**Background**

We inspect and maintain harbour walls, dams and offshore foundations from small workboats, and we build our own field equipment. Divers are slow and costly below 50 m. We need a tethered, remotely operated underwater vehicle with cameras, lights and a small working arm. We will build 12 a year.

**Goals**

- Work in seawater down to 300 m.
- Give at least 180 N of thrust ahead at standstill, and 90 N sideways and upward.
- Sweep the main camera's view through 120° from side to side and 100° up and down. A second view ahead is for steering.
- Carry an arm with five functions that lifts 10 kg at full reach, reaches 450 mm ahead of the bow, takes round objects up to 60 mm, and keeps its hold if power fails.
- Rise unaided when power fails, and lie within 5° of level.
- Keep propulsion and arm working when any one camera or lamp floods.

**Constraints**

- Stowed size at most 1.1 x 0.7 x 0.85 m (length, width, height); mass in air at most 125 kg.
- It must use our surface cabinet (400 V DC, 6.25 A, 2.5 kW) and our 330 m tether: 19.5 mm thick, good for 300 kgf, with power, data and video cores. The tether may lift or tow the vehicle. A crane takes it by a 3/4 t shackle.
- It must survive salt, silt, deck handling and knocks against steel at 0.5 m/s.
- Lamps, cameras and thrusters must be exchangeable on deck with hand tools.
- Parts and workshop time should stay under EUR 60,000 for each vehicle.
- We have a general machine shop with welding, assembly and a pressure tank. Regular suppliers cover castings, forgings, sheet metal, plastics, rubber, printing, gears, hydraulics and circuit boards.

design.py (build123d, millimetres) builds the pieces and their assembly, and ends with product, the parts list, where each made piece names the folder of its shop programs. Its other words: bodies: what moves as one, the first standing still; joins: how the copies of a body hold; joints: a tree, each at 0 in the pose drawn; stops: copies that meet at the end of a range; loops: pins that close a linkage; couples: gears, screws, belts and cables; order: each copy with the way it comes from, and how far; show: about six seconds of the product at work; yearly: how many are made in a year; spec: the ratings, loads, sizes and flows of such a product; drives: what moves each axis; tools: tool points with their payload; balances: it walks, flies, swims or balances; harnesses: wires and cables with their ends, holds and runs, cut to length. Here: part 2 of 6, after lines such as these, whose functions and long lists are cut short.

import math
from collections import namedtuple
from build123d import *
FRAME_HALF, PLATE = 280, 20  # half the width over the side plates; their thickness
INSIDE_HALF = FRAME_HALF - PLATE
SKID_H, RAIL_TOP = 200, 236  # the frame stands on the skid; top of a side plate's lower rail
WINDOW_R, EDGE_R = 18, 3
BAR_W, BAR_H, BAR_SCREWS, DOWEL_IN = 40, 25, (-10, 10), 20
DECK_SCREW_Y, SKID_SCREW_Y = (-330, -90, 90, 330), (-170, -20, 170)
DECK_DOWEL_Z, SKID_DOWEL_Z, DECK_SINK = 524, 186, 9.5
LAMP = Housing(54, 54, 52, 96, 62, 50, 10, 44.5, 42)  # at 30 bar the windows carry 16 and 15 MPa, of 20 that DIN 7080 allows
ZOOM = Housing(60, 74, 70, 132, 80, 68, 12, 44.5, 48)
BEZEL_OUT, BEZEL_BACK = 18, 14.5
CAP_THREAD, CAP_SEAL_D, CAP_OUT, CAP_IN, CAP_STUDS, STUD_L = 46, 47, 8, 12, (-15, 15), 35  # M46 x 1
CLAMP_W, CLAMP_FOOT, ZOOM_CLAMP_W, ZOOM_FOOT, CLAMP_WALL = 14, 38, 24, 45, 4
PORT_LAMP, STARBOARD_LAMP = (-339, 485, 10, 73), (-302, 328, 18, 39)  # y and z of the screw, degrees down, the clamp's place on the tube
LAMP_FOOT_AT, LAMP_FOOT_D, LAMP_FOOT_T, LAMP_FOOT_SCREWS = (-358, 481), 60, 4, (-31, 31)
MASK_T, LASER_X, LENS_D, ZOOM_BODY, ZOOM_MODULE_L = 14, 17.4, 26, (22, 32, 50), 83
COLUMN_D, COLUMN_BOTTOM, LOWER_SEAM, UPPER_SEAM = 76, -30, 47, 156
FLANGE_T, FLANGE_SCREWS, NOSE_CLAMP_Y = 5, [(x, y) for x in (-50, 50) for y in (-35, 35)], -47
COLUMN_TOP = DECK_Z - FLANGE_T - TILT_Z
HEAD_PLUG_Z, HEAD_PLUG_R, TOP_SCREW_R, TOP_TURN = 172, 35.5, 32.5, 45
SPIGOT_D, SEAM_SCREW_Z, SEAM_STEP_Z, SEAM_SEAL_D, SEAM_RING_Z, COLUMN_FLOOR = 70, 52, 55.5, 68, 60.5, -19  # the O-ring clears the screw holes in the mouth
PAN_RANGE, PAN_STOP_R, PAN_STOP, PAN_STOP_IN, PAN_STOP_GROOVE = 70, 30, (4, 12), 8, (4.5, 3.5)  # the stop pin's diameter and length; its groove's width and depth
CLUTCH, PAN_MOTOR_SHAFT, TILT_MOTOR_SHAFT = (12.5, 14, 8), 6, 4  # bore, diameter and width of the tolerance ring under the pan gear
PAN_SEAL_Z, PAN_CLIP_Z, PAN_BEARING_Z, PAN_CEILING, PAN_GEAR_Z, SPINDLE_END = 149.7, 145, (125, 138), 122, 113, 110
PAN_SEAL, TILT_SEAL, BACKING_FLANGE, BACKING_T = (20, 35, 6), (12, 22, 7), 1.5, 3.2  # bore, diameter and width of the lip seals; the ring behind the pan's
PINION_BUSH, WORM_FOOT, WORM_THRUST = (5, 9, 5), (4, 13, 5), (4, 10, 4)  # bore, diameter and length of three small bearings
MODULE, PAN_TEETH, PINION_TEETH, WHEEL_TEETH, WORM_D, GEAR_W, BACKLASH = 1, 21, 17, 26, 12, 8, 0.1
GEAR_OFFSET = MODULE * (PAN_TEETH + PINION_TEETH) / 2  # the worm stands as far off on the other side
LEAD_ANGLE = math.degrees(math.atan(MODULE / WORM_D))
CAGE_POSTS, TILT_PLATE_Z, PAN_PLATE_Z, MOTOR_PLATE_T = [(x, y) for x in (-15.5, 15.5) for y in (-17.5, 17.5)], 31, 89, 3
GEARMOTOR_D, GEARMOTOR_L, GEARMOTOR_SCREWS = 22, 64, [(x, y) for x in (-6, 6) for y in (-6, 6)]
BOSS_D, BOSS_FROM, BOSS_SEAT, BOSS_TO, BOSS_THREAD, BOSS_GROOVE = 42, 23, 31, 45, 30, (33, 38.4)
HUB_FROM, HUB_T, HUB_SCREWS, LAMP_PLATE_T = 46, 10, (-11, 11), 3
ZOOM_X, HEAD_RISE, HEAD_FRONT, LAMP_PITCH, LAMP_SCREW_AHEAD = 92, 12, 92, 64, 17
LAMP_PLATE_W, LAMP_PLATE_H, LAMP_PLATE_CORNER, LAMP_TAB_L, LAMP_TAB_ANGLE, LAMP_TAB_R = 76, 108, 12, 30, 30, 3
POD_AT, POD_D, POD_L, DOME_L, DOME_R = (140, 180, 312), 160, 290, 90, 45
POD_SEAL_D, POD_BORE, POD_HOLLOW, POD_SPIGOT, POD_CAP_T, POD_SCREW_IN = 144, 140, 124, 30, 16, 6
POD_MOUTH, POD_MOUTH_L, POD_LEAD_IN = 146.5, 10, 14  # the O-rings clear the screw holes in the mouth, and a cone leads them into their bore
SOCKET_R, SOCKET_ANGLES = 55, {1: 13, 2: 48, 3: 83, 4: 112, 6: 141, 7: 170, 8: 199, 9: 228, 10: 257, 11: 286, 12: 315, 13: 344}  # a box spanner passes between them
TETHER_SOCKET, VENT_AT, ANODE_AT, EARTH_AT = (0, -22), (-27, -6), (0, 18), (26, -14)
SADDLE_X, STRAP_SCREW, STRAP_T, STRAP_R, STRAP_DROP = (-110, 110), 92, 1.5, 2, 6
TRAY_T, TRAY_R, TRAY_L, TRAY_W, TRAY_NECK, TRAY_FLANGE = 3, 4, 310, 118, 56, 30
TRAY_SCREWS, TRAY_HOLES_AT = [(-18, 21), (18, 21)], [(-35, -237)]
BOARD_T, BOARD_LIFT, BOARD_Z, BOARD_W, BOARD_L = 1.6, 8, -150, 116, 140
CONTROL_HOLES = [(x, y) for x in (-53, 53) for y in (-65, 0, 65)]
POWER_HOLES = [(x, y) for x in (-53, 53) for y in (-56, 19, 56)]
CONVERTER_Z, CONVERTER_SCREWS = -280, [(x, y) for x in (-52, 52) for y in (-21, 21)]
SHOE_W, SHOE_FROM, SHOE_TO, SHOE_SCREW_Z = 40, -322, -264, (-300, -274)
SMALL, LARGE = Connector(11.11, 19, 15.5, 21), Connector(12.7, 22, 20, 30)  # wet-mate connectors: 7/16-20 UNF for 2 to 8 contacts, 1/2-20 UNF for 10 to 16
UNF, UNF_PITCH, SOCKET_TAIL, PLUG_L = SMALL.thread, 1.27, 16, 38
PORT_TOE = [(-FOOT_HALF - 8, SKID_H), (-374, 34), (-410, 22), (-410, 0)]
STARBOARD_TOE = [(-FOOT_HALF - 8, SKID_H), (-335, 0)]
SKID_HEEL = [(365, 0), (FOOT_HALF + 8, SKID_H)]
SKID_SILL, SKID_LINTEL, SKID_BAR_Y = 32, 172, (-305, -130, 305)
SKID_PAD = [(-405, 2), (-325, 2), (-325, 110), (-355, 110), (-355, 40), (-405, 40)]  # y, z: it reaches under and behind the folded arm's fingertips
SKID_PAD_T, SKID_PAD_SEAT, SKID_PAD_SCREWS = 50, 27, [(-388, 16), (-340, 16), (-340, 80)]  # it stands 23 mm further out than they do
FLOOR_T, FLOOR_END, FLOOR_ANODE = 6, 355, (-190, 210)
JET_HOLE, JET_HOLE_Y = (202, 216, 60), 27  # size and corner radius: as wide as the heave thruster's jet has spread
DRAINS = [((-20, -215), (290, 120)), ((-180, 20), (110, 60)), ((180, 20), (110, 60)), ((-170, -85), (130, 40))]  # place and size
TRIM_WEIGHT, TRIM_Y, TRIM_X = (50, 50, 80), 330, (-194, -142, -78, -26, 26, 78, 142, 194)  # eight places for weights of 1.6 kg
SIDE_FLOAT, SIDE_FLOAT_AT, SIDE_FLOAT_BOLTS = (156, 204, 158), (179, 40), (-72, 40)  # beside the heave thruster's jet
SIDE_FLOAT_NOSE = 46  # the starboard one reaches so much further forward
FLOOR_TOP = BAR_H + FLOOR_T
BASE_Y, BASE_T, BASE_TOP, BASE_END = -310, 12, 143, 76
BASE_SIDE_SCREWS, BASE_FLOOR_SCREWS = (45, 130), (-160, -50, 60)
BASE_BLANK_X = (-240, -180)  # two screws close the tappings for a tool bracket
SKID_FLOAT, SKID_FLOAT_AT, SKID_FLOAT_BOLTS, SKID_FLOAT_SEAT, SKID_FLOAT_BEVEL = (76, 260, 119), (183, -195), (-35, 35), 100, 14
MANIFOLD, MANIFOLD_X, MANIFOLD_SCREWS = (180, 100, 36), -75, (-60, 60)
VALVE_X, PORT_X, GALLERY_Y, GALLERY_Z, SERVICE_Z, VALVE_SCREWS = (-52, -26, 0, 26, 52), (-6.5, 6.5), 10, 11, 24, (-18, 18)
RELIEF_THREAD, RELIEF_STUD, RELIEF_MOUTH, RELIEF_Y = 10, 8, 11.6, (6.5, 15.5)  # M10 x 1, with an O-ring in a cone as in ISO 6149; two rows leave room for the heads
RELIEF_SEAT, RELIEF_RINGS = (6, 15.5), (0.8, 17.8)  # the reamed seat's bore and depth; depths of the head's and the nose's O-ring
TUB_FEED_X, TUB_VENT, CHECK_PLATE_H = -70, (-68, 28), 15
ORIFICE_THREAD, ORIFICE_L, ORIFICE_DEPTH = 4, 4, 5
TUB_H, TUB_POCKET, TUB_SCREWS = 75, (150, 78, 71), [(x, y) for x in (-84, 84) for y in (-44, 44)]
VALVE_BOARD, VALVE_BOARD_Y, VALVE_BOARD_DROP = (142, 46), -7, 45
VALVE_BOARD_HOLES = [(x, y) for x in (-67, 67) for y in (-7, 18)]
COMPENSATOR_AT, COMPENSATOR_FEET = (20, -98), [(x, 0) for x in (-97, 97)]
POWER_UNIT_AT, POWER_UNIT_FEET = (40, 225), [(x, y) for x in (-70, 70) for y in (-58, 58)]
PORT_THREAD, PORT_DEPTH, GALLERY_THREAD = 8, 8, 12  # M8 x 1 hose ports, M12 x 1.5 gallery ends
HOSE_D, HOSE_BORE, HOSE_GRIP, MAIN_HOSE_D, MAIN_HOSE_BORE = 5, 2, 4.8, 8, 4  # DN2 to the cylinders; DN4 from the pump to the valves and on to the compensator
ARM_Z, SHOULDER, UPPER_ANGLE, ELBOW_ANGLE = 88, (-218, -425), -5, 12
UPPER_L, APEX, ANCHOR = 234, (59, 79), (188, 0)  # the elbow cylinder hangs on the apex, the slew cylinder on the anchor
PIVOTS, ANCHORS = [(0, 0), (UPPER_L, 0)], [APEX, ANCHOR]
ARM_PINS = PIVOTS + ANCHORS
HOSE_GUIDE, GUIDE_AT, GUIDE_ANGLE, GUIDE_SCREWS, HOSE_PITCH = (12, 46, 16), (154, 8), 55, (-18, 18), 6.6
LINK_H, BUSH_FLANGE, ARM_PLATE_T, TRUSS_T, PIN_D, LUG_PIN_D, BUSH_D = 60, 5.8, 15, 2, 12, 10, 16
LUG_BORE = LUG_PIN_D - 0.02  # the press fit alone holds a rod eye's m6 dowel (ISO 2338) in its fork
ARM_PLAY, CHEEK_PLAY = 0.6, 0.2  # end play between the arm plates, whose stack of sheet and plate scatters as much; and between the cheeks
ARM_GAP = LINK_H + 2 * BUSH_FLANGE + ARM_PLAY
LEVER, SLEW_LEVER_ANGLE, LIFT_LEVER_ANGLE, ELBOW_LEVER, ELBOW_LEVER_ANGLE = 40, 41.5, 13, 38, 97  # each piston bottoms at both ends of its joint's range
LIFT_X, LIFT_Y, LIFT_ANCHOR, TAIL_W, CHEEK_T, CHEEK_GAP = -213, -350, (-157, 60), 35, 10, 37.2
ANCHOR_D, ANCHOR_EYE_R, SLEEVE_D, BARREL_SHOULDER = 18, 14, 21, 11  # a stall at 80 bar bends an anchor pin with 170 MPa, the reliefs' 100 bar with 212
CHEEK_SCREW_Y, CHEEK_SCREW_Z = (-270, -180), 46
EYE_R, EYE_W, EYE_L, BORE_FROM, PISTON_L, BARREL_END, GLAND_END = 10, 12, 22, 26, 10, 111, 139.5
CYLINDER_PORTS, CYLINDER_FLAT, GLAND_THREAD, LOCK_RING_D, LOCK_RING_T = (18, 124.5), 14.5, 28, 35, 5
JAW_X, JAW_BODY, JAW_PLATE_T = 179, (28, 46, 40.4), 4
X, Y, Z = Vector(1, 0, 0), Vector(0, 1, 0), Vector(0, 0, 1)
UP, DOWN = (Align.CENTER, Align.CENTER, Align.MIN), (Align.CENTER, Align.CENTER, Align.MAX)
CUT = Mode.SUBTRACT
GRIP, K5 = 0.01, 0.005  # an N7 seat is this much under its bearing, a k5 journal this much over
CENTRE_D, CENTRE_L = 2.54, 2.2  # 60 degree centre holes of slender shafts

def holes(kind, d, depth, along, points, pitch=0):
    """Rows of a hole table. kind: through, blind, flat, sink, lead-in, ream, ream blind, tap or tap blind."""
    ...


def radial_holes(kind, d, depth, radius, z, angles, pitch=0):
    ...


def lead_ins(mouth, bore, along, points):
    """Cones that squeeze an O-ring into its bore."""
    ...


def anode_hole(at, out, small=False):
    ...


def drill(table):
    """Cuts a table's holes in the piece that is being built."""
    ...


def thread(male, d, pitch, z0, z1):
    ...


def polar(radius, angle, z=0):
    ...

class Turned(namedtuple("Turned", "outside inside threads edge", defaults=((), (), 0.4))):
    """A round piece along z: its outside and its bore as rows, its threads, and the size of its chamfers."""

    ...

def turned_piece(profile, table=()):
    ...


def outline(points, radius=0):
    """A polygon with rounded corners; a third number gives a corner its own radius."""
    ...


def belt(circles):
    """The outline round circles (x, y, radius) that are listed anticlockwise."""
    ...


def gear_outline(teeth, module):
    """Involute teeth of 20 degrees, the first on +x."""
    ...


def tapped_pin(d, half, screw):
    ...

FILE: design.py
# ======== Lamp and camera housings

def tube_profile(h):
    """The window lies on the front face, with its O-ring in the step round it."""
    neck, seat = h.length - 15, h.length - 1.6
    swell = [(h.d, 80), (h.d, h.front_d, 92)] if h.front_d > h.d else []
    return Turned(
        (0, *swell, (h.front_d, neck), (h.thread - 2.4, neck + 3), (h.thread, seat), (h.glass_d - 4, h.length)),
        (0, (CAP_SEAL_D, 6), (CAP_THREAD, CAP_IN + 0.5), (CAP_THREAD + 0.4, CAP_IN + 3), (h.rear_bore, min(96, neck - 2)), (h.bore, h.length)),
        [thread(True, h.thread, 1.5, neck + 3, seat), thread(False, CAP_THREAD, 1, 6, CAP_IN + 0.5)],
        0.3,
    )


def bezel_profile(h):
    """z from the window's seat."""
    return Turned(
        (-BEZEL_BACK, (h.bezel_d, -6), (h.bezel_d - 1.2, -4), (h.bezel_d, 9), (h.bezel_d - 1.2, 11), (h.bezel_d, BEZEL_OUT)),
        (-BEZEL_BACK, (h.thread, -4.5), (h.thread + 0.4, -1.5), (h.glass_d + 0.4, h.glass_t), (h.glass_d - 8, h.glass_t + 2), (h.glass_d - 4, h.glass_d + 3, BEZEL_OUT)),
        [thread(False, h.thread, 1.5, -BEZEL_BACK, -4.5)],
        0.6,
    )


LAMP_TUBE, ZOOM_TUBE, LAMP_BEZEL, ZOOM_BEZEL = tube_profile(LAMP), tube_profile(ZOOM), bezel_profile(LAMP), bezel_profile(ZOOM)


def make_lamp_tube():  # the navigation camera has the same housing
    return turned_piece(LAMP_TUBE)


def make_zoom_tube():
    return turned_piece(ZOOM_TUBE)


def make_lamp_bezel():
    return turned_piece(LAMP_BEZEL)


def make_zoom_bezel():
    return turned_piece(ZOOM_BEZEL)


END_CAP = Turned(
    (-CAP_OUT, (LAMP.d - 6, LAMP.d, 3 - CAP_OUT), (LAMP.d, 0), (CAP_SEAL_D - 0.05, 1.8), (CAP_SEAL_D - 2.4, 3.8), (CAP_SEAL_D - 0.05, 5.5), (CAP_THREAD - 1.6, 7.5), (CAP_THREAD, CAP_IN)),
    threads=[thread(True, CAP_THREAD, 1, 7.5, CAP_IN)],
)
END_CAP_HOLES = (
    holes("tap", UNF, CAP_OUT + CAP_IN, Z, [(0, 0, -CAP_OUT)], UNF_PITCH)
    + holes("tap blind", 3, 7, -Z, [(x, 0, CAP_IN) for x in CAP_STUDS])
    + holes("blind", 4, 4, Z, [(0, y, -CAP_OUT) for y in (-18, 18)])  # for a pin spanner
)


def make_end_cap():
    return turned_piece(END_CAP, END_CAP_HOLES)


SLIT_Y, SLIT_W, PINCH_Y = -13, 3, -21


def pinch_holes(foot):
    return holes("through", 4.5, 6.5, Y, [(foot - 5, PINCH_Y, 0)]) + holes("tap blind", 4, 5.7, Y, [(foot - 5, SLIT_Y + SLIT_W / 2, 0)])


def housing_clamp(d, width, foot, shoulder, table):
    with BuildPart() as clamp:
        with BuildSketch() as shape:
            Circle(d / 2 + CLAMP_WALL)
            add(outline([(0, PINCH_Y, 0), (foot, PINCH_Y, 1), *shoulder, (0, shoulder[-1][1], 0)]))
            fillet([v for v in shape.vertices() if v.X > 0 and abs(math.hypot(v.X, v.Y) - d / 2 - CLAMP_WALL) < 0.01], 4.5)
            Circle(d / 2, mode=CUT)
            with Locations((foot, SLIT_Y)):
                Rectangle(foot, SLIT_W, mode=CUT)
        extrude(amount=width / 2, both=True)
        drill(table)
    return clamp.part


CLAMP_SCREW_Y = 2
LAMP_ANODE, ZOOM_ANODE = ((27, 22, -CLAMP_W / 2), -Z), ((38.5, -2, -ZOOM_CLAMP_W / 2), -Z)  # behind each clamp, beside the stainless tube
LAMP_CLAMP_HOLES = pinch_holes(CLAMP_FOOT) + holes("tap", 6, 12, -X, [(CLAMP_FOOT, CLAMP_SCREW_Y, 0)]) + anode_hole(*LAMP_ANODE, small=True)
ZOOM_CLAMP_HOLES = (
    pinch_holes(ZOOM_FOOT)
    + holes("ream", 12, 22, -X, [(ZOOM_FOOT, HEAD_RISE, 0)])
    + holes("tap", 5, 8, -Y, [(ZOOM_FOOT - 6, HEAD_RISE + 13, 0)])
    + anode_hole(*ZOOM_ANODE, small=True)
)


def make_lamp_clamp():  # the anode's lug stands back from the foot, clear of the lamp hub's screws
    lug = CLAMP_FOOT - 5
    return housing_clamp(LAMP.d, CLAMP_W, CLAMP_FOOT, [(CLAMP_FOOT, 12, 1), (lug, 16, 4.5), (lug, 28, 6)], LAMP_CLAMP_HOLES)


def make_zoom_clamp():
    return housing_clamp(ZOOM.d, ZOOM_CLAMP_W, ZOOM_FOOT, [(ZOOM_FOOT, HEAD_RISE + 13, 1)], ZOOM_CLAMP_HOLES)


LASER_MASK = Turned((0, (ZOOM.rear_bore - 1, MASK_T)), (0, (LENS_D + 0.1, MASK_T)))
LASER_MASK_HOLES = holes("through", 6.1, MASK_T, -Z, [(x, 0, MASK_T) for x in (-LASER_X, LASER_X)])


def make_laser_mask():  # rides on the lens, so that camera and lasers come out with the end cap
    return turned_piece(LASER_MASK, LASER_MASK_HOLES)


# ======== Pan-and-tilt head

TOP_SCREWS = [polar(TOP_SCREW_R, a, FLANGE_T) for a in range(0, 360, 90)]
HEAD_FLANGE_HOLES = holes("through", 4.5, FLANGE_T, -Z, TOP_SCREWS) + holes("sink", 9.2, 2.35, -Z, TOP_SCREWS)


def make_head_flange():  # closes the column, bridges the deck's notch and carries the navigation camera
    with BuildPart() as flange:
        with BuildSketch():
            add(outline([(-60, NOSE_CLAMP_Y - 10), (60, NOSE_CLAMP_Y - 10), (60, 45), (-60, 45)], 8))
            with Locations(FLANGE_SCREWS + [(CLAMP_SCREW_Y, NOSE_CLAMP_Y)]):
                Circle(3.3, mode=CUT)
        extrude(amount=FLANGE_T)
        drill(HEAD_FLANGE_HOLES)
    return flange.part


WIRE_ROOM, CLUTCH_Z = UPPER_SEAM + 7, PAN_GEAR_Z + 2  # floor of the room behind the sockets; the tolerance ring's groove
PAN_TRACK_Z = PAN_CLIP_Z + 2  # a cone leads the seal's lip onto its ground track
HEAD_SOCKETS, PAN_STOP_AT = ((0, LARGE), (90, SMALL)), polar(PAN_STOP_R, 270 - TOP_TURN, UPPER_SEAM + 1)
HEAD_TOP = Turned(
    (
        SPINDLE_END, (CLUTCH[1] - 0.05, PAN_GEAR_Z - 1.1), (13.4, PAN_GEAR_Z), (CLUTCH[1] - 0.05, CLUTCH_Z), (CLUTCH[0], CLUTCH_Z + CLUTCH[2] + 0.1),
        (CLUTCH[1] - 0.05, PAN_BEARING_Z[0] + 0.5), (17 + K5, PAN_CLIP_Z), (PAN_SEAL[0] - 1.2, PAN_SEAL[0], PAN_TRACK_Z), (PAN_SEAL[0], UPPER_SEAM + 1), (COLUMN_D, COLUMN_TOP),
    ),
    (WIRE_ROOM, (48, COLUMN_TOP)),
)
HEAD_TOP_HOLES = (
    holes("through", 8, WIRE_ROOM - SPINDLE_END, Z, [(0, 0, SPINDLE_END)])
    + holes("sink", 14, 3, -Z, [(0, 0, WIRE_ROOM)])
    + holes("tap blind", 4, 9, -Z, [polar(TOP_SCREW_R, a, COLUMN_TOP) for a in range(TOP_TURN, 360, 90)])
    + [row for a, size in HEAD_SOCKETS for row in radial_holes("flat", size.flats + 4, COLUMN_D / 2 - HEAD_PLUG_R, COLUMN_D / 2, HEAD_PLUG_Z, [a])]
    + [row for a, size in HEAD_SOCKETS for row in radial_holes("tap", size.thread, 13, HEAD_PLUG_R, HEAD_PLUG_Z, [a], UNF_PITCH)]
    + holes("ream blind", PAN_STOP[0] - 0.02, PAN_STOP_IN, Z, [PAN_STOP_AT])
)


def make_head_top():
    with BuildPart() as top:
        revolve(HEAD_TOP.section(), Axis.Z)
        with BuildSketch(Plane.XY.offset(COLUMN_TOP)):  # groove for the flange's O-ring
            Circle(28.7)
            Circle(26, mode=CUT)
        extrude(amount=-1.6, mode=CUT)
        drill(HEAD_TOP_HOLES)
    return top.part


SEAM_SCREWS = (30, 150, 270)
PAN_BODY = Turned(
    (LOWER_SEAM, (COLUMN_D, UPPER_SEAM)),
    (
        LOWER_SEAM, (SPIGOT_D, SEAM_STEP_Z), (SPIGOT_D, SEAM_SEAL_D, SEAM_STEP_Z + 2.5), (SEAM_SEAL_D, PAN_CEILING), (23, PAN_BEARING_Z[0] - 0.3), (26 - GRIP, PAN_BEARING_Z[1]),
        (30 - GRIP, PAN_CLIP_Z), (31.4, PAN_CLIP_Z + 1.3), (30 - GRIP, PAN_SEAL_Z - BACKING_FLANGE), (PAN_SEAL[1], UPPER_SEAM),
    ),
)
PAN_BODY_HOLES = radial_holes("tap", 4, 3.2, COLUMN_D / 2, SEAM_SCREW_Z, SEAM_SCREWS) + holes("ream blind", PINION_BUSH[1], PINION_BUSH[2], Z, [(0, -GEAR_OFFSET, PAN_CEILING)])


def make_pan_body():
    wide, deep = PAN_STOP_GROOVE
    half = PAN_RANGE - math.degrees((wide - PAN_STOP[0]) / 2 / PAN_STOP_R)
    with BuildPart() as body:
        revolve(PAN_BODY.section(), Axis.Z)
        with BuildSketch(Plane.XY.offset(UPPER_SEAM)):  # the groove's ends stop the pan
            with BuildLine(mode=Mode.PRIVATE):
                path = CenterArc((0, 0), PAN_STOP_R, 270 - half, 2 * half)
            SlotArc(path, wide)
        extrude(amount=-deep, mode=CUT)
        drill(PAN_BODY_HOLES)
    return body.part


BACKING_RING = Turned((-BACKING_T, (29.95, -BACKING_FLANGE), (PAN_SEAL[1] - 0.2, 0)), (-BACKING_T, (PAN_SEAL[0] + 0.3, 0)), edge=0.2)


def make_backing_ring():  # carries the sea's 1.9 kN on the pan seal to the body's ledge, and backs it to 0.15 from the spindle
    return turned_piece(BACKING_RING)


BEARING_SPACER = Turned((0, (19.8, PAN_BEARING_Z[1] - PAN_BEARING_Z[0] - 5)), (0, (17.1, PAN_BEARING_Z[1] - PAN_BEARING_Z[0] - 5)), edge=0.3)


def make_bearing_spacer():  # between the inner rings: the head hangs on it, on the pan gear and on the shaft circlip
    return turned_piece(BEARING_SPACER)


TILT_BODY = Turned(
    (
        COLUMN_BOTTOM, (COLUMN_D - 4, COLUMN_D, COLUMN_BOTTOM + 2), (COLUMN_D, LOWER_SEAM), (SPIGOT_D - 0.1, SEAM_STEP_Z),
        (SEAM_SEAL_D - 0.05, SEAM_RING_Z - 1.35), (SEAM_SEAL_D - 3.2, SEAM_RING_Z + 1.35), (SEAM_SEAL_D - 0.05, SEAM_RING_Z + 4),
    ),
    (COLUMN_FLOOR, (54, 24), (62, SEAM_RING_Z + 4)),
)
TILT_BODY_HOLES = (
    radial_holes("flat", BOSS_D + 1, COLUMN_D / 2 - BOSS_SEAT, COLUMN_D / 2, 0, (0, 180))
    + radial_holes("tap", BOSS_THREAD, 9, BOSS_SEAT, 0, (0, 180), 1)
    + radial_holes("blind", 4.2, 0.7, SPIGOT_D / 2, SEAM_SCREW_Z, SEAM_SCREWS)
    + holes("tap blind", 3, 7, -Z, [(*p, COLUMN_FLOOR) for p in CAGE_POSTS])
    + holes("ream blind", WORM_FOOT[1] - GRIP, WORM_FOOT[2], -Z, [(0, GEAR_OFFSET, COLUMN_FLOOR)])
)


def make_tilt_body():
    with BuildPart() as body:
        revolve(TILT_BODY.section().rotate(Axis.Z, 90), Axis.Z)
        drill(TILT_BODY_HOLES)
        with BuildSketch(*(Plane(out * BOSS_SEAT, z_dir=out) for out in (X, -X))):  # a wall parts each boss's O-ring from the thread
            Circle(BOSS_GROOVE[1] / 2)
            Circle(BOSS_GROOVE[0] / 2, mode=CUT)
        extrude(amount=-1.6, mode=CUT)
    return body.part


TILT_BOSS = Turned(
    (BOSS_FROM, (BOSS_THREAD, BOSS_SEAT - 1.5), (BOSS_THREAD - 1.6, BOSS_SEAT), (BOSS_D, BOSS_TO - 3), (BOSS_D, BOSS_D - 6, BOSS_TO)),
    (BOSS_FROM, (21 - GRIP, BOSS_FROM + 5), (18, BOSS_FROM + 6), (12.6, BOSS_TO - 7.3), (22, BOSS_TO)),
    [thread(True, BOSS_THREAD, 1, BOSS_FROM, BOSS_SEAT - 1.5)],
)
TILT_BOSS_HOLES = holes("blind", 3, 3, -Z, [(x, 0, BOSS_TO) for x in (-14.5, 14.5)])  # for a pin spanner


def make_tilt_boss():
    return turned_piece(TILT_BOSS, TILT_BOSS_HOLES)


WHEEL_SCREW_Z, FLAT_DEPTH, FLAT_W, TILT_SHAFT_END = 8.5, 1, 6, 59
TILT_SHAFT = Turned(
    (-HUB_FROM - HUB_T, (11.97, 0.1 - BOSS_FROM), (13.97, BOSS_FROM - 0.1), (11.97, TILT_SHAFT_END)),
    (TILT_SHAFT_END - CENTRE_L, (0, CENTRE_D, TILT_SHAFT_END)),
)
TILT_FLATS = [(-HUB_FROM - HUB_T / 2, 12), (WHEEL_SCREW_Z, 14), (ZOOM_X - ZOOM_FOOT + 6, 12)]  # z, diameter there


def make_tilt_shaft():  # its bearings slide over the ground seal tracks
    with BuildPart() as shaft:
        revolve(TILT_SHAFT.section(), Axis.Z)
        with Locations([(0, FLAT_DEPTH - d / 2 - 2, z) for z, d in TILT_FLATS]):
            Box(20, 4, FLAT_W, mode=CUT)
    return shaft.part


WORM_HALF, WORM_NECK_D, WORM_HUB_Z, WORM_SCREW_Z, WORM_TOP = 9, 9, 14, 24, TILT_PLATE_Z + MOTOR_PLATE_T - 2 - WORM_THRUST[2]
WORM_CREST_D = WORM_D + 2 * MODULE
WORM_FULL = WORM_HALF - (WORM_CREST_D - WORM_NECK_D) / 2  # both ends are bevelled at 45 degrees to below the root, so that the thread runs out blunt
WORM = Turned(
    (
        COLUMN_FLOOR - WORM_FOOT[2], (3.98, COLUMN_FLOOR + 0.1), (6.4, COLUMN_FLOOR + 1), (WORM_NECK_D, -WORM_HALF), (WORM_NECK_D, WORM_CREST_D, -WORM_FULL),
        (WORM_CREST_D, WORM_FULL), (WORM_CREST_D, WORM_NECK_D, WORM_HALF), (WORM_NECK_D, WORM_HUB_Z), (12, WORM_TOP),
    ),
    edge=0.3,
)
WORM_HOLES = holes("ream blind", TILT_MOTOR_SHAFT, 9, -Z, [(0, 0, WORM_TOP)]) + holes("tap", 3, 5, -X, [(6, 0, WORM_SCREW_Z)])
WORM_LEAD, WORM_ROOT = math.pi * MODULE, WORM_D / 2 - 1.25 * MODULE
WORM_TIP = WORM_LEAD / 2 - 2.5 * MODULE * math.tan(math.radians(20))  # the groove's width at its root


def make_worm():  # one start, right-handed
    start, rise = -4 * WORM_LEAD, 2.5 * MODULE
    flare = WORM_TIP / 2 + rise * math.tan(math.radians(20))
    with BuildPart() as turn:
        with BuildLine() as path:
            Helix(WORM_LEAD, WORM_LEAD, WORM_ROOT, center=(0, 0, start))
        groove = outline([(WORM_ROOT, start - WORM_TIP / 2), (WORM_ROOT + rise, start - flare), (WORM_ROOT + rise, start + flare), (WORM_ROOT, start + WORM_TIP / 2)])
        sweep(Plane.XZ * groove, path.line, is_frenet=True)
    with BuildPart() as worm:
        revolve(WORM.section().rotate(Axis.Z, 90), Axis.Z)
        for k in range(1, 7):
            add(turn.part.moved(Pos(0, 0, k * WORM_LEAD)), mode=CUT)
        drill(WORM_HOLES)
    return worm.part


WHEEL_MODULE = MODULE / math.cos(math.radians(LEAD_ANGLE))  # in the wheel's plane
WORM_WHEEL = Turned((-GEAR_W / 2, (WHEEL_TEETH * WHEEL_MODULE + 2 * MODULE, GEAR_W / 2), (22, 13)), (-GEAR_W / 2, (14, 13)), edge=0.3)
WORM_WHEEL_HOLES = holes("tap", 4, 5, Y, [(0, -11, WHEEL_SCREW_Z)])


def make_worm_wheel():  # helical, to the worm's lead angle
    twist = math.degrees(GEAR_W * math.tan(math.radians(LEAD_ANGLE)) / (WHEEL_TEETH * WHEEL_MODULE))
    teeth = gear_outline(WHEEL_TEETH, WHEEL_MODULE)
    with BuildPart() as wheel:
        loft([Location((0, 0, s * GEAR_W / 2), (0, 0, 180 / WHEEL_TEETH + s * twist)) * teeth for s in (-1, 1)], ruled=True)
        Cylinder(10, GEAR_W, mode=CUT)
        revolve(WORM_WHEEL._replace(outside=(-GEAR_W / 2, WORM_WHEEL.outside[-1])).section(), Axis.Z)
        drill(WORM_WHEEL_HOLES)
    return wheel.part


PAN_GEAR_L = PAN_BEARING_Z[0] - PAN_GEAR_Z
PAN_GEAR = Turned((0, ((PAN_TEETH + 2) * MODULE, GEAR_W), (18.3, PAN_GEAR_L)), (0, (CLUTCH[1], PAN_GEAR_L - 0.6), (CLUTCH[1], CLUTCH[1] + 0.6, PAN_GEAR_L)), edge=0)


def make_pan_gear():  # a knock on the head slips it on its tolerance ring; the pan then finds its zero again at a stop
    with BuildPart() as gear:
        extrude(gear_outline(PAN_TEETH, MODULE), GEAR_W)
        Cylinder(8, GEAR_W, align=UP, mode=CUT)
        revolve(PAN_GEAR._replace(outside=(0, PAN_GEAR.outside[-1])).section(), Axis.Z)
    return gear.part


PINION_HUB, PINION_HUB_D, PINION_SCREW_Z, PINION_JOURNAL = -18, 13, -14, (PINION_BUSH[0] - 0.04, PAN_CEILING + PINION_BUSH[2] - PAN_GEAR_Z)
PAN_PINION = Turned((PINION_HUB, (PINION_HUB_D, 0), ((PINION_TEETH + 2) * MODULE, GEAR_W), (PINION_JOURNAL[0], PINION_JOURNAL[1] - 0.5), (PINION_JOURNAL[0], 4, PINION_JOURNAL[1])), edge=0)
PAN_PINION_HOLES = holes("ream blind", PAN_MOTOR_SHAFT, 9, Z, [(0, 0, PINION_HUB)]) + holes("tap", 3, 5, -X, [(PINION_HUB_D / 2, 0, PINION_SCREW_Z)])


def make_pan_pinion():  # its journal runs in the pan body's ceiling, which spares the motor's shaft the tooth force
    with BuildPart() as pinion:
        revolve(Turned((0, *PAN_PINION.outside[-2:]), edge=0).section(), Axis.Z)
        extrude(gear_outline(PINION_TEETH, MODULE), GEAR_W)
        Cylinder(PINION_HUB_D / 2, -PINION_HUB, align=DOWN)
        drill(PAN_PINION_HOLES)
    return pinion.part


MOTOR_PLATE_HOLES = holes("through", 2.2, MOTOR_PLATE_T, Z, [(x, GEAR_OFFSET + y, 0) for x, y in GEARMOTOR_SCREWS])


def make_motor_plate():  # carries one gearmotor and lets the other and the wires pass
    with BuildPart() as plate:
        with BuildSketch():
            Circle(30.5)
            with Locations((0, -GEAR_OFFSET - 8)):
                SlotOverall(GEARMOTOR_D + 17, GEARMOTOR_D + 1, rotation=90, mode=CUT)
            SlotOverall(40, 9, mode=CUT)
            with Locations((0, GEAR_OFFSET)):
                Circle(6.1, mode=CUT)
            with Locations(CAGE_POSTS):
                Circle(1.7, mode=CUT)
        extrude(amount=MOTOR_PLATE_T)
        drill(MOTOR_PLATE_HOLES)
    return plate.part


LAMP_HUB = Turned((0, (32, HUB_T)), (0, (12, HUB_T)))
LAMP_HUB_HOLES = holes("tap", 4, HUB_T, -Z, [(x, 0, HUB_T) for x in HUB_SCREWS]) + holes("tap", 5, 11, Y, [(0, -16, HUB_T / 2)])


def make_lamp_hub():
    return turned_piece(LAMP_HUB, LAMP_HUB_HOLES)


HEAD_LAMP_SCREWS = [(-LAMP_SCREW_AHEAD, HEAD_RISE + s * LAMP_PITCH / 2 + CLAMP_SCREW_Y) for s in (1, -1)]


LAMP_BEND = Vector(-LAMP_SCREW_AHEAD, HEAD_RISE + LAMP_PLATE_H / 2, -LAMP_TAB_R)  # a point on the bend's axis
LAMP_TAB = Plane(Pos(LAMP_BEND) * Rot(-LAMP_TAB_ANGLE, 0, 0)).offset(LAMP_TAB_R)
LAMP_TAB_SCREW = LAMP_TAB.from_local_coords((12 - LAMP_PLATE_W / 2, LAMP_TAB_L / 2, LAMP_PLATE_T))
LAMP_PLATE_HOLES = holes("tap", 6, LAMP_PLATE_T, -LAMP_TAB.z_dir, [LAMP_TAB_SCREW])


def lamp_plate_leg(length):
    x = LAMP_PLATE_W / 2
    return outline([(-x, 0, 0), (x, 0, 0), (x, length), (-x, length)], LAMP_PLATE_CORNER)


def make_lamp_plate():  # x aft, y up from the tilt axis; its top leans over the lamps, with a screw for a further fitting
    with BuildPart() as plate:
        with BuildSketch():
            with Locations((LAMP_BEND.X, LAMP_BEND.Y)):
                add(lamp_plate_leg(-LAMP_PLATE_H))
            with Locations(HEAD_LAMP_SCREWS):
                Circle(3.3, mode=CUT)
            with Locations([(x, 0) for x in HUB_SCREWS]):
                Circle(2.25, mode=CUT)
        extrude(amount=LAMP_PLATE_T)
        revolve(plate.faces().sort_by(Axis.Y)[-1], Axis(LAMP_BEND, -X), LAMP_TAB_ANGLE)
        extrude(LAMP_TAB * lamp_plate_leg(LAMP_TAB_L), LAMP_PLATE_T)
        drill(LAMP_PLATE_HOLES)
    return plate.part


LAMP_FOOT_HOLES = [(0, s, 5.5) for s in LAMP_FOOT_SCREWS] + [(PORT_LAMP[0] - LAMP_FOOT_AT[0], PORT_LAMP[1] - LAMP_FOOT_AT[1], 6.6)]


def make_lamp_foot():  # the port lamp is aimed on this, and clamped to it by its screw; x aft, y up
    with BuildPart() as foot:
        with BuildSketch():
            Circle(LAMP_FOOT_D / 2)
            SlotCenterToCenter(2 * LAMP_FOOT_SCREWS[1], 16, rotation=90)
            for x, y, d in LAMP_FOOT_HOLES:
                with Locations((x, y)):
                    Circle(d / 2, mode=CUT)
        extrude(amount=LAMP_FOOT_T)
    return foot.part


# ======== Electronics pod

POD_SCREWS, POD_RINGS = range(30, 360, 60), (18, 25)  # angles; the O-rings' depths in the tube
POD_BELLY = [x - math.copysign(PLATE / 2 + 0.2, x) - POD_AT[0] for x in SADDLE_X]  # its shoulders stand between the saddles
POD_TUBE = Turned(
    (-POD_L, (POD_D, POD_BELLY[0]), (POD_D + 4, POD_BELLY[1]), (POD_D, 0)),
    (
        -POD_L, (POD_MOUTH, POD_MOUTH_L - POD_L), (POD_MOUTH, POD_SEAL_D, POD_LEAD_IN - POD_L), (POD_SEAL_D, POD_SPIGOT + 2 - POD_L), (POD_BORE, -POD_SPIGOT - 2),
        (POD_SEAL_D, -POD_LEAD_IN), (POD_SEAL_D, POD_MOUTH, -POD_MOUTH_L), (POD_MOUTH, 0),
    ),
    edge=1,
)
POD_TUBE_HOLES = [row for z in (-POD_SCREW_IN, POD_SCREW_IN - POD_L) for row in radial_holes("through", 4.5, 7.5, POD_D / 2, z, POD_SCREWS)]


def make_pod_tube():
    return turned_piece(POD_TUBE, POD_TUBE_HOLES)


POD_SPIGOT_ROWS = [row for z in POD_RINGS[::-1] for row in ((POD_SEAL_D - 0.1, -z - 2), (POD_SEAL_D - 4.8, 2 - z))] + [(POD_SEAL_D - 0.1, -POD_MOUTH_L), (POD_MOUTH - 0.2, 0)]
POD_SPIGOT_HOLES = radial_holes("tap blind", 4, 6.5, POD_MOUTH / 2, -POD_SCREW_IN, POD_SCREWS)
POD_DOME = Turned((-POD_SPIGOT, *POD_SPIGOT_ROWS, (POD_D, DOME_L)), (-POD_SPIGOT, (POD_HOLLOW, DOME_L - 34), (POD_HOLLOW, 80, DOME_L - 12)), edge=0.6)


def make_pod_dome():
    with BuildPart() as dome:
        revolve(POD_DOME.section(), Axis.Z)
        with BuildSketch(Plane.XZ):  # the rounded shoulder
            with Locations((POD_D / 2 - DOME_R, DOME_L - DOME_R)):
                Rectangle(POD_D, POD_D, align=Align.MIN)
                Circle(DOME_R, mode=CUT)
        revolve(axis=Axis.Z, mode=CUT)
        drill(POD_SPIGOT_HOLES)
    return dome.part


SOCKET_AT = {0: Vector(*TETHER_SOCKET, POD_CAP_T)} | {k: polar(SOCKET_R, a, POD_CAP_T) for k, a in SOCKET_ANGLES.items()}
SOCKET_SIZE = dict.fromkeys(SOCKET_AT, SMALL) | {0: LARGE, 2: LARGE}  # the tether has 9 cores, the head's lead 12
POD_CAP = Turned((-POD_SPIGOT, *POD_SPIGOT_ROWS, (POD_D, POD_CAP_T)), (-POD_SPIGOT, (POD_HOLLOW, 0)), edge=0.6)
POD_CAP_HOLES = (
    POD_SPIGOT_HOLES
    + [row for k, p in SOCKET_AT.items() for row in holes("tap", SOCKET_SIZE[k].thread, POD_CAP_T, -Z, [p], UNF_PITCH)]
    + holes("tap", UNF, POD_CAP_T, -Z, [(*VENT_AT, POD_CAP_T)], UNF_PITCH)
    + anode_hole((*ANODE_AT, POD_CAP_T), Z)
    + holes("tap blind", 5, 10, Z, [(*p, 0) for p in TRAY_SCREWS])
    + holes("tap blind", 4, 9, Z, [(*EARTH_AT, 0)])
)


def make_pod_cap():
    return turned_piece(POD_CAP, POD_CAP_HOLES)


TRAY_PLAN = [(TRAY_NECK / 2, 60, 8), (TRAY_W / 2, 75, 5), (TRAY_W / 2, TRAY_L, 5)]  # half width, distance from the cap, radius
TRAY_HOLE_D = 20
SHOE_SCREWS = [(0, TRAY_T / 2, z) for z in SHOE_SCREW_Z]
TRAY_HOLES = (
    holes("tap", 3, TRAY_T, -Y, [(x, TRAY_T / 2, BOARD_Z - y) for x, y in CONTROL_HOLES + POWER_HOLES] + [(x, TRAY_T / 2, CONVERTER_Z - y) for x, y in CONVERTER_SCREWS])
    + holes("through", 4.5, TRAY_T, -Y, SHOE_SCREWS)
    + holes("sink", 9.2, 2.35, -Y, SHOE_SCREWS)
)


def make_board_tray():
    t = TRAY_T / 2
    half = [(TRAY_NECK / 2, 0, 0)] + [(x, -z, r) for x, z, r in TRAY_PLAN]
    with BuildPart() as tray:
        extrude(Plane.YZ * outline([(TRAY_FLANGE, 0), (-t, 0, TRAY_R + TRAY_T), (-t, -TRAY_L), (t, -TRAY_L), (t, -TRAY_T, TRAY_R), (TRAY_FLANGE, -TRAY_T)]), TRAY_W, both=True)
        with BuildSketch(Plane.XZ):
            add(outline(half + [(-x, z, r) for x, z, r in half[::-1]]))
            with Locations(TRAY_HOLES_AT):
                Circle(TRAY_HOLE_D / 2, mode=CUT)
        extrude(amount=TRAY_W, both=True, mode=Mode.INTERSECT)
        drill(TRAY_HOLES + holes("through", 5.5, TRAY_T, -Z, [(*p, 0) for p in TRAY_SCREWS]))
    return tray.part


HEAT_SHOE_HOLES = holes("tap blind", 4, 11, -Y, [(0, -TRAY_T / 2, z) for z in SHOE_SCREW_Z])
SHOE_STEP = -TRAY_L - 1

def make_heat_shoe():  # steadies the tray's far end in the dome's bore, and leads the converter's 35 W through heat paste into its wall
    with BuildPart() as shoe:
        with BuildSketch(Plane.XY.offset(SHOE_FROM)):
            Circle(POD_HOLLOW / 2 - 0.1)
            Rectangle(SHOE_W, POD_D, mode=Mode.INTERSECT)
        extrude(amount=SHOE_TO - SHOE_FROM)
        with Locations((0, -TRAY_T / 2, SHOE_STEP)):
            Box(POD_D, POD_D, POD_D, align=(Align.CENTER, Align.MIN, Align.MIN), mode=CUT)
        drill(HEAT_SHOE_HOLES)
    return shoe.part


def bare_board(size, screws):
    with BuildPart() as board:
        with BuildSketch():
            Rectangle(*size)
            with Locations(screws):
                Circle(1.6, mode=CUT)
        extrude(amount=BOARD_T)
    return board.part


def make_control_board():
    return bare_board((BOARD_W, BOARD_L), CONTROL_HOLES)


def make_power_board():
    return bare_board((BOARD_W, BOARD_L), POWER_HOLES)


def make_valve_board():
    return bare_board(VALVE_BOARD, VALVE_BOARD_HOLES)


# ======== Skid

SKID_BAR_SCREWS = [(y + s, BAR_H / 2) for y in SKID_BAR_Y for s in BAR_SCREWS]
SKID_SIDE_HOLES = (
    holes("through", 6.6, PLATE, -Z, [(*p, PLATE) for p in SKID_BAR_SCREWS])
    + holes("through", 10.2, PLATE, -Z, [(y, SKID_DOWEL_Z, PLATE) for y in SKID_SCREW_Y])
    + holes("blind", 6.6, 22, -Y, [(y, SKID_H, PLATE / 2) for y in SKID_SCREW_Y])
)
SKID_PORT_HOLES = SKID_SIDE_HOLES + holes("tap", 6, PLATE, -Z, [(*p, PLATE) for p in SKID_PAD_SCREWS])
SKID_STARBOARD_HOLES = SKID_SIDE_HOLES + holes("through", 6.6, PLATE, -Z, [(BASE_Y + BASE_T / 2, z, PLATE) for z in BASE_SIDE_SCREWS])


def skid_side(toe, window_toe, table):
    low, high = SKID_SILL, SKID_LINTEL
    with BuildPart() as side:
        with BuildSketch():
            add(outline(toe + SKID_HEEL, 8))
            add(outline([(window_toe, low), (-125, low), (-105, high), (-283, high)], WINDOW_R), mode=CUT)
            add(outline([(-85, low), (85, low), (65, high), (-65, high)], WINDOW_R), mode=CUT)
            add(outline([(290, low), (125, low), (105, high), (275, high)], WINDOW_R), mode=CUT)
        extrude(amount=PLATE)
        fillet(side.faces().filter_by(Axis.Z).edges(), EDGE_R)
        drill(table)
    return side.part


def make_skid_side_port():
    return skid_side(PORT_TOE, -330, SKID_PORT_HOLES)


def make_skid_side_starboard():  # cut back to clear the arm's shoulder
    return skid_side(STARBOARD_TOE, -285, SKID_STARBOARD_HOLES)


SKID_PAD_HOLES = [
    row
    for kind, d, depth in (("through", 6.6, SKID_PAD_T), ("flat", 13, SKID_PAD_T - SKID_PAD_SEAT))
    for row in holes(kind, d, depth, -Z, [(*p, SKID_PAD_T) for p in SKID_PAD_SCREWS])
]


def make_skid_pad():  # keeps a wall to port off the folded arm's fingertips; x aft, y up
    with BuildPart() as pad:
        extrude(outline(SKID_PAD, 8), SKID_PAD_T)
        fillet(pad.faces().sort_by(Axis.Z)[-1].edges(), EDGE_R)
        drill(SKID_PAD_HOLES)
    return pad.part


CHEEK_X = [LIFT_X + s * (CHEEK_GAP + CHEEK_T) / 2 for s in (-1, 1)]
FLOOR_SUNK = [(x, y, 0) for x in CHEEK_X for y in CHEEK_SCREW_Y] + [(x, BASE_Y + BASE_T / 2, 0) for x in BASE_FLOOR_SCREWS]
FLOOR_BOLTS = [(x, y) for x in SADDLE_X for y in SKID_BAR_Y[1:]]
UNIT_BOLTS = [(at[0] + x, at[1] + y) for at, feet in ((COMPENSATOR_AT, COMPENSATOR_FEET), (POWER_UNIT_AT, POWER_UNIT_FEET)) for x, y in feet]
SIDE_FLOATS = [(s * SIDE_FLOAT_AT[0], SIDE_FLOAT_AT[1]) for s in (1, -1)]
SKID_FLOAT_STUDS = [(SKID_FLOAT_AT[0], SKID_FLOAT_AT[1] + s) for s in SKID_FLOAT_BOLTS] + [(x, y + s) for x, y in SIDE_FLOATS for s in SIDE_FLOAT_BOLTS]
SKID_FLOOR_HOLES = (
    holes("through", 5.5, FLOOR_T, Z, FLOOR_SUNK)
    + holes("sink", 11.4, 2.95, Z, FLOOR_SUNK)
    + holes("tap", 6, FLOOR_T, Z, [(*p, 0) for p in UNIT_BOLTS + [FLOOR_ANODE]] + [(x, TRIM_Y, 0) for x in TRIM_X])
)


def make_skid_floor():
    edge = INSIDE_HALF - 0.5
    with BuildPart() as floor:
        with BuildSketch():
            add(outline([(-edge, BASE_Y - 3), (edge, BASE_Y - 3), (edge, FLOOR_END), (-edge, FLOOR_END)], 4))
            with Locations((0, JET_HOLE_Y)):
                RectangleRounded(*JET_HOLE, mode=CUT)
            for at, size in DRAINS:
                with Locations(at):
                    RectangleRounded(*size, WINDOW_R, mode=CUT)
            with Locations(FLOOR_BOLTS):
                Circle(3.3, mode=CUT)
            with Locations(SKID_FLOAT_STUDS):
                Circle(4.5, mode=CUT)
        extrude(amount=FLOOR_T)
        drill(SKID_FLOOR_HOLES)
    return floor.part


SKID_FLOAT_HOLES = holes("through", 14, SKID_FLOAT_SEAT, Z, [(0, y, 0) for y in SKID_FLOAT_BOLTS])


def make_skid_float():
    with BuildPart() as block:
        Box(*SKID_FLOAT, align=UP)
        chamfer(block.edges().filter_by(Axis.Y).group_by(Axis.Z)[-1], SKID_FLOAT_BEVEL)
        with Locations([(0, y, SKID_FLOAT_SEAT) for y in SKID_FLOAT_BOLTS]):
            Cylinder(16, 30, align=UP, mode=CUT)
        drill(SKID_FLOAT_HOLES)
    return block.part


SIDE_FLOAT_HOLES = holes("through", 14, SKID_FLOAT_SEAT, Z, [(0, y, 0) for y in SIDE_FLOAT_BOLTS])


def make_side_float(nose=0):
    with BuildPart() as block:
        with Locations((0, -nose / 2)):
            Box(*(Vector(SIDE_FLOAT) + Y * nose), align=UP)
        with Locations([(0, y, SKID_FLOAT_SEAT) for y in SIDE_FLOAT_BOLTS]):
            Cylinder(16, SIDE_FLOAT[2], align=UP, mode=CUT)
        drill(SIDE_FLOAT_HOLES)
    return block.part


def make_long_side_float():
    return make_side_float(SIDE_FLOAT_NOSE)


TRIM_WEIGHT_HOLES = [row for z, along in ((0, Z), (TRIM_WEIGHT[2], -Z)) for row in holes("blind", 6.6, TRIM_WEIGHT[2] / 2 + 1, along, [(0, 0, z)])]


def make_trim_weight():
    with BuildPart() as weight:
        Box(*TRIM_WEIGHT, align=UP)
        drill(TRIM_WEIGHT_HOLES)
    return weight.part


MANIFOLD_Z = BASE_TOP - MANIFOLD[2]
HOSE_CLAMP = (INSIDE_HALF + CHEEK_X[0] - CHEEK_T / 2, 68)  # it fills the window between the skid's side and the cheek
HOSE_X, HOSE_Z = HOSE_CLAMP[0] / 2 - INSIDE_HALF, [ARM_Z + HOSE_PITCH * (n - 3.5) for n in range(8)]
BASE_PLATE_HOLES = (
    holes("through", 6.6, BASE_T, -Z, [(MANIFOLD_X + x, MANIFOLD_Z + GALLERY_Z, BASE_T) for x in MANIFOLD_SCREWS])
    + holes("through", 5.5, BASE_T, -Z, [(x, CHEEK_SCREW_Z, BASE_T) for x in CHEEK_X])
    + holes("tap blind", 5, 12, Y, [(x, FLOOR_TOP, BASE_T / 2) for x in BASE_FLOOR_SCREWS])
    + holes("tap blind", 5, 11.5, -Y, [(x, BASE_TOP, BASE_T / 2) for x in BASE_BLANK_X])
    + holes("tap blind", 6, 12, X, [(-INSIDE_HALF, z, BASE_T / 2) for z in BASE_SIDE_SCREWS])
)


def make_base_plate():
    right, low, high = LIFT_X + CHEEK_GAP / 2 + CHEEK_T + 1, ARM_Z - HOSE_CLAMP[1] / 2, ARM_Z + HOSE_CLAMP[1] / 2
    window = [(-FRAME_HALF, low, 0), (LIFT_X - 13, low, 2), (LIFT_X - 13, 37), (LIFT_X + 13, 37), (LIFT_X + 13, low, 2), (right, low), (right, high), (-FRAME_HALF, high, 0)]
    with BuildPart() as plate:
        with BuildSketch():
            add(outline([(-INSIDE_HALF, FLOOR_TOP), (BASE_END, FLOOR_TOP), (BASE_END, BASE_TOP, 6), (-INSIDE_HALF, BASE_TOP)]))
            add(outline(window, 5.5), mode=CUT)  # for the hoses, the cheeks and the lift rod
        extrude(amount=BASE_T)
        drill(BASE_PLATE_HOLES)
    return plate.part


HOSE_CLAMP_HOLES = holes("through", HOSE_GRIP, BASE_T, Z, [(0, z - ARM_Z, 0) for z in HOSE_Z])


def make_hose_clamp():  # a rubber block that grips the arm's eight hoses
    with BuildPart() as block:
        Box(*HOSE_CLAMP, BASE_T, align=UP)
        drill(HOSE_CLAMP_HOLES)
    return block.part


SERVICE_X = [x + p for x in VALVE_X for p in PORT_X]
MANIFOLD_END, MANIFOLD_BACK = MANIFOLD[0] / 2, MANIFOLD[1] / 2
DRAIN_PORT = (73, MANIFOLD_BACK, GALLERY_Z)
RELIEFS = [Vector(x + p, y, MANIFOLD[2]) for x in VALVE_X for p, y in zip(PORT_X, RELIEF_Y)]
MANIFOLD_ANODE = ((MANIFOLD_END, 34, 20), X)
MANIFOLD_HOLES = (
    [row for s in (-1, 1) for row in holes("blind", 10.5, MANIFOLD_END + 1, -s * X, [(s * MANIFOLD_END, y, GALLERY_Z) for y in (-GALLERY_Y, GALLERY_Y)])]  # pressure, return
    + [row for s in (-1, 1) for row in holes("tap", GALLERY_THREAD, 11, -s * X, [(s * MANIFOLD_END, y, GALLERY_Z) for y in (-GALLERY_Y, GALLERY_Y)], 1.5)]
    + holes("blind", 5, MANIFOLD_BACK - GALLERY_Y, -Y, [DRAIN_PORT])
    + holes("blind", 6, MANIFOLD_BACK + 2, -Y, [(x, MANIFOLD_BACK, SERVICE_Z) for x in SERVICE_X])
    + holes("tap blind", PORT_THREAD, PORT_DEPTH, -Y, [(x, MANIFOLD_BACK, SERVICE_Z) for x in SERVICE_X] + [DRAIN_PORT], 1)
    + holes("blind", 3, GALLERY_Z, Z, [(x, y, 0) for x in VALVE_X for y in (-GALLERY_Y, GALLERY_Y)])
    + holes("blind", 3, GALLERY_Z, Z, [(TUB_FEED_X, GALLERY_Y, 0)])  # keeps the tub full of oil, at the compensator's pressure
    + holes("blind", 3, SERVICE_Z - 1, Z, [(x, 0, 0) for x in SERVICE_X])
    + holes("tap blind", ORIFICE_THREAD, ORIFICE_DEPTH + 1.5, Z, [(x, 0, 0) for x in SERVICE_X])
    + holes("tap blind", 3, 7, Z, [(x, y, 0) for x in VALVE_X for y in VALVE_SCREWS] + [(x, VALVE_BOARD_Y - y, 0) for x, y in VALVE_BOARD_HOLES])
    + holes("through", 5.5, MANIFOLD[2], Z, [(*p, 0) for p in TUB_SCREWS])
    + holes("tap blind", 6, 13, Y, [(x, -MANIFOLD_BACK, GALLERY_Z) for x in MANIFOLD_SCREWS])
    + holes("flat", RELIEF_THREAD - 1, RELIEF_SEAT[1], -Z, RELIEFS)  # each relief lets its service line off into the return gallery
    + holes("tap", RELIEF_THREAD, RELIEF_STUD + 0.5, -Z, RELIEFS, 1)
    + lead_ins(RELIEF_MOUTH, RELIEF_THREAD, -Z, RELIEFS)
    + holes("ream blind", RELIEF_SEAT[0], MANIFOLD[2] - GALLERY_Z - 3, -Z, RELIEFS)
    + lead_ins(RELIEF_SEAT[0] + 1, RELIEF_SEAT[0], -Z, [p - Z * RELIEF_SEAT[1] for p in RELIEFS])
    + holes("through", 5, MANIFOLD[2], -Z, [(*TUB_VENT, MANIFOLD[2])])
    + holes("tap blind", PORT_THREAD, PORT_DEPTH, -Z, [(*TUB_VENT, MANIFOLD[2])], 1)
    + anode_hole(*MANIFOLD_ANODE)
)


def make_manifold():  # the valves hang under it
    with BuildPart() as manifold:
        Box(*MANIFOLD, align=UP)
        drill(MANIFOLD_HOLES)
    return manifold.part


TUB_SEAL = (TUB_POCKET[0] + 7, TUB_POCKET[1] + 7, 14.5)  # the O-ring's path: length, width, radius
TUB_SOCKET = Vector(MANIFOLD_END, 0, 10 - TUB_POCKET[2])
VALVE_TUB_HOLES = holes("tap blind", 5, 11, -Z, [(*p, 0) for p in TUB_SCREWS]) + holes("tap", UNF, MANIFOLD_END - TUB_POCKET[0] / 2, -X, [TUB_SOCKET], UNF_PITCH)


def make_valve_tub():
    with BuildPart() as tub:
        Box(*MANIFOLD[:2], TUB_H, align=DOWN)
        with BuildSketch():
            RectangleRounded(*TUB_POCKET[:2], 11)
        extrude(amount=-TUB_POCKET[2], mode=CUT)
        with BuildSketch():
            for grow, mode in ((1.35, Mode.ADD), (-1.35, CUT)):
                RectangleRounded(TUB_SEAL[0] + 2 * grow, TUB_SEAL[1] + 2 * grow, TUB_SEAL[2] + grow, mode=mode)
        extrude(amount=-1.6, mode=CUT)
        drill(VALVE_TUB_HOLES)
    return tub.part


# ======== Arm

CHEEK_HOLES = (
    holes("ream", PIN_D, CHEEK_T, -Z, [(LIFT_Y, ARM_Z, CHEEK_T / 2), (*LIFT_ANCHOR, CHEEK_T / 2)])
    + holes("through", 16, CHEEK_T, -Z, [(LIFT_ANCHOR[0] - CYLINDER_PORTS[0], LIFT_ANCHOR[1], CHEEK_T / 2)])  # for a hose fitting
    + holes("tap blind", 5, 12, Y, [(y, FLOOR_TOP, 0) for y in CHEEK_SCREW_Y])
    + holes("tap blind", 5, 10, X, [(BASE_Y + BASE_T, CHEEK_SCREW_Z, 0)])
)


def make_arm_cheek():  # carries the lift pin and the lift cylinder's anchor
    back, end, r = BASE_Y + BASE_T, LIFT_ANCHOR[0] + 20, 18
    with BuildPart() as cheek:
        with BuildSketch():
            add(outline([(LIFT_Y, ARM_Z - r), (back, ARM_Z - r, 5.5), (back, FLOOR_TOP), (end, FLOOR_TOP), (end, LIFT_ANCHOR[1] + r, 15), (back + 20, ARM_Z + r, 30), (LIFT_Y, ARM_Z + r)]))
            with Locations((LIFT_Y, ARM_Z)):
                Circle(r)
        extrude(amount=CHEEK_T / 2, both=True)
        drill(CHEEK_HOLES)
    return cheek.part


# The yoke's origin is the middle of the shoulder pin.
TAIL = Vector(LIFT_X - SHOULDER[0], LIFT_Y - SHOULDER[1], 0)
SLEW_LUG, SLEW_FORK, LIFT_FORK = polar(LEVER, SLEW_LEVER_ANGLE), 10, -11  # at full stroke the rods pass the forks' floors by 2 mm
LIFT_LUG = TAIL + Vector(0, math.sin(math.radians(LIFT_LEVER_ANGLE)), -math.cos(math.radians(LIFT_LEVER_ANGLE))) * LEVER
YOKE_NECK = SLEW_LUG.Y + 12
YOKE_SLOPE = [Vector(TAIL.X, YOKE_NECK + 8, LINK_H / 2), TAIL + Z * 18]
YOKE_ANODE = ((YOKE_SLOPE[0] + YOKE_SLOPE[1]) / 2, X.cross(YOKE_SLOPE[1] - YOKE_SLOPE[0]).normalized())
YOKE_HOLES = (
    holes("ream", BUSH_D, LINK_H, Z, [(0, 0, -LINK_H / 2)])
    + holes("ream", LUG_BORE, LINK_H, Z, [SLEW_LUG - Z * LINK_H / 2])
    + holes("ream", BUSH_D, TAIL_W, -X, [TAIL + X * TAIL_W / 2])
    + holes("ream", LUG_BORE, TAIL_W, -X, [LIFT_LUG + X * TAIL_W / 2])
    + anode_hole(*YOKE_ANODE, small=True)
)


def make_yoke():
    left, right = TAIL.X - TAIL_W / 2, TAIL.X + TAIL_W / 2
    neck, lug = YOKE_NECK, SLEW_LUG.X + 12
    with BuildPart() as yoke:
        extrude(outline([(-20, -20, 19), (14, -20, 19), (lug, 18, 12), (lug, neck, 11), (right, neck), (right, neck + 8), (left, neck + 8), (left, neck - 4, 12), (-20, 10, 19)]), LINK_H / 2, both=True)
        with BuildSketch(Plane.YZ.offset(left)):
            add(belt([(TAIL.Y, 0, 18), (LIFT_LUG.Y, LIFT_LUG.Z, 11)]))
            add(outline([(neck, -LINK_H / 2), (TAIL.Y, -LINK_H / 2), (TAIL.Y, 18), (neck + 8, LINK_H / 2), (neck, LINK_H / 2)]))
            fillet(vertices().sort_by_distance((TAIL.Y - 8, -LINK_H / 2, 0))[0], 5.5)
        extrude(amount=TAIL_W)
        with BuildSketch(Plane.YZ.offset(SLEW_FORK)):  # fork for the slew rod
            SlotOverall(2 * neck + 14, EYE_W + 1)
        extrude(amount=LEVER, mode=CUT)
        with BuildSketch(Plane(origin=(TAIL.X, TAIL.Y + 10, LIFT_FORK))):  # fork for the lift rod
            SlotOverall(64, EYE_W + 1, rotation=90)
        extrude(amount=-LINK_H, mode=CUT)
        drill(YOKE_HOLES)
    return yoke.part


ARM_PLATE_R = 5
GUIDE_BOLTS = [Vector(GUIDE_AT) + polar(y, GUIDE_ANGLE + 90) for y in GUIDE_SCREWS]
ARM_PLATE_HOLES = (
    holes("ream", PIN_D, ARM_PLATE_T, -Z, [(*p, ARM_PLATE_T) for p in PIVOTS])
    + holes("ream", ANCHOR_D, ARM_PLATE_T, -Z, [(*p, ARM_PLATE_T) for p in ANCHORS])
    + holes("tap blind", 4, 10, Z, GUIDE_BOLTS)
)


def make_arm_plate():
    with BuildPart() as plate:
        extrude(belt([(0, 0, 27), (ANCHOR[0], -4, 27), (UPPER_L, 0, 23), (*APEX, 16)]), ARM_PLATE_T)
        fillet(plate.faces().filter_by(Axis.Z).edges(), ARM_PLATE_R)
        drill(ARM_PLATE_HOLES)
    return plate.part


GUIDE_EYES = [Vector(0, HOSE_PITCH * (n - 1.5), -10) for n in range(4)]
HOSE_GUIDE_HOLES = holes("through", HOSE_GRIP, HOSE_GUIDE[0], X, [p - X * HOSE_GUIDE[0] / 2 for p in GUIDE_EYES]) + holes("through", 4.5, HOSE_GUIDE[2], -Z, [(0, y, 0) for y in GUIDE_SCREWS])


def make_hose_guide():  # a rubber block under the upper plate that grips the forearm's four hoses
    with BuildPart() as block:
        Box(*HOSE_GUIDE, align=DOWN)
        drill(HOSE_GUIDE_HOLES)
    return block.part


ARM_TRUSS_HOLES = holes("ream", PIN_D, TRUSS_T, -Z, [(*p, TRUSS_T) for p in ARM_PINS])


def make_arm_truss():  # the pins bear in it, which spares the plastic plate
    bar = 7
    with BuildPart() as truss:
        with BuildSketch():
            add(belt([(0, 0, bar), (UPPER_L, 0, bar), (*APEX, bar)]))
            add(outline([(0, 0), (UPPER_L, 0), APEX]), mode=CUT)
            for x in (APEX[0], ANCHOR[0]):
                with Locations((x, 0)):
                    Rectangle(bar, APEX[1] * (UPPER_L - x) / (UPPER_L - APEX[0]) + 3, align=(Align.CENTER, Align.MIN))
            with Locations(ARM_PINS):
                Circle(11)
        extrude(amount=TRUSS_T)
        drill(ARM_TRUSS_HOLES)
    return truss.part


RUNNING_BORE = PIN_D + 0.1  # acetal closes in when it is pressed home, and swells in water
FLANGED_BUSH = Turned((-15, (BUSH_D + 0.04, 0), (46, BUSH_FLANGE)), (-15, (RUNNING_BORE, BUSH_FLANGE)))
LONG_SLEEVE, SHORT_SLEEVE = (
    Turned(((EYE_W + play) / 2, (SLEEVE_D, gap / 2)), ((EYE_W + play) / 2, (ANCHOR_D + 0.1, gap / 2)), edge=0.3) for gap, play in ((ARM_GAP, ARM_PLAY), (CHEEK_GAP, CHEEK_PLAY))
)
TUBE_HALF = CHEEK_GAP / 2 - 0.1
ANCHOR_TUBE = Turned((-TUBE_HALF, (ANCHOR_D - 0.04, TUBE_HALF)), (-TUBE_HALF, (PIN_D, TUBE_HALF)))


def make_flanged_bush():
    return turned_piece(FLANGED_BUSH)


def make_long_sleeve():
    return turned_piece(LONG_SLEEVE)


def make_short_sleeve():
    return turned_piece(SHORT_SLEEVE)


def make_anchor_tube():  # the lift cylinder's eye turns on it, and it carries the push out to the pin's ends
    return turned_piece(ANCHOR_TUBE)


ARM_HALF, CHEEK_HALF, JAW_HALF = ARM_GAP / 2 + ARM_PLATE_T, CHEEK_GAP / 2 + CHEEK_T, JAW_BODY[2] / 2
ARM_PIN, ARM_PIN_HOLES = tapped_pin(PIN_D, ARM_HALF + TRUSS_T, 6)
ANCHOR_PIN = Turned((-ARM_HALF - TRUSS_T, (PIN_D - 0.04, 0.2 - ARM_HALF), (ANCHOR_D - 0.04, ARM_HALF - 0.2), (PIN_D - 0.04, ARM_HALF + TRUSS_T)))
LIFT_PIN, LIFT_PIN_HOLES = tapped_pin(PIN_D, CHEEK_HALF, 6)
FINGER_PIN, FINGER_PIN_HOLES = tapped_pin(8, JAW_HALF, 5)
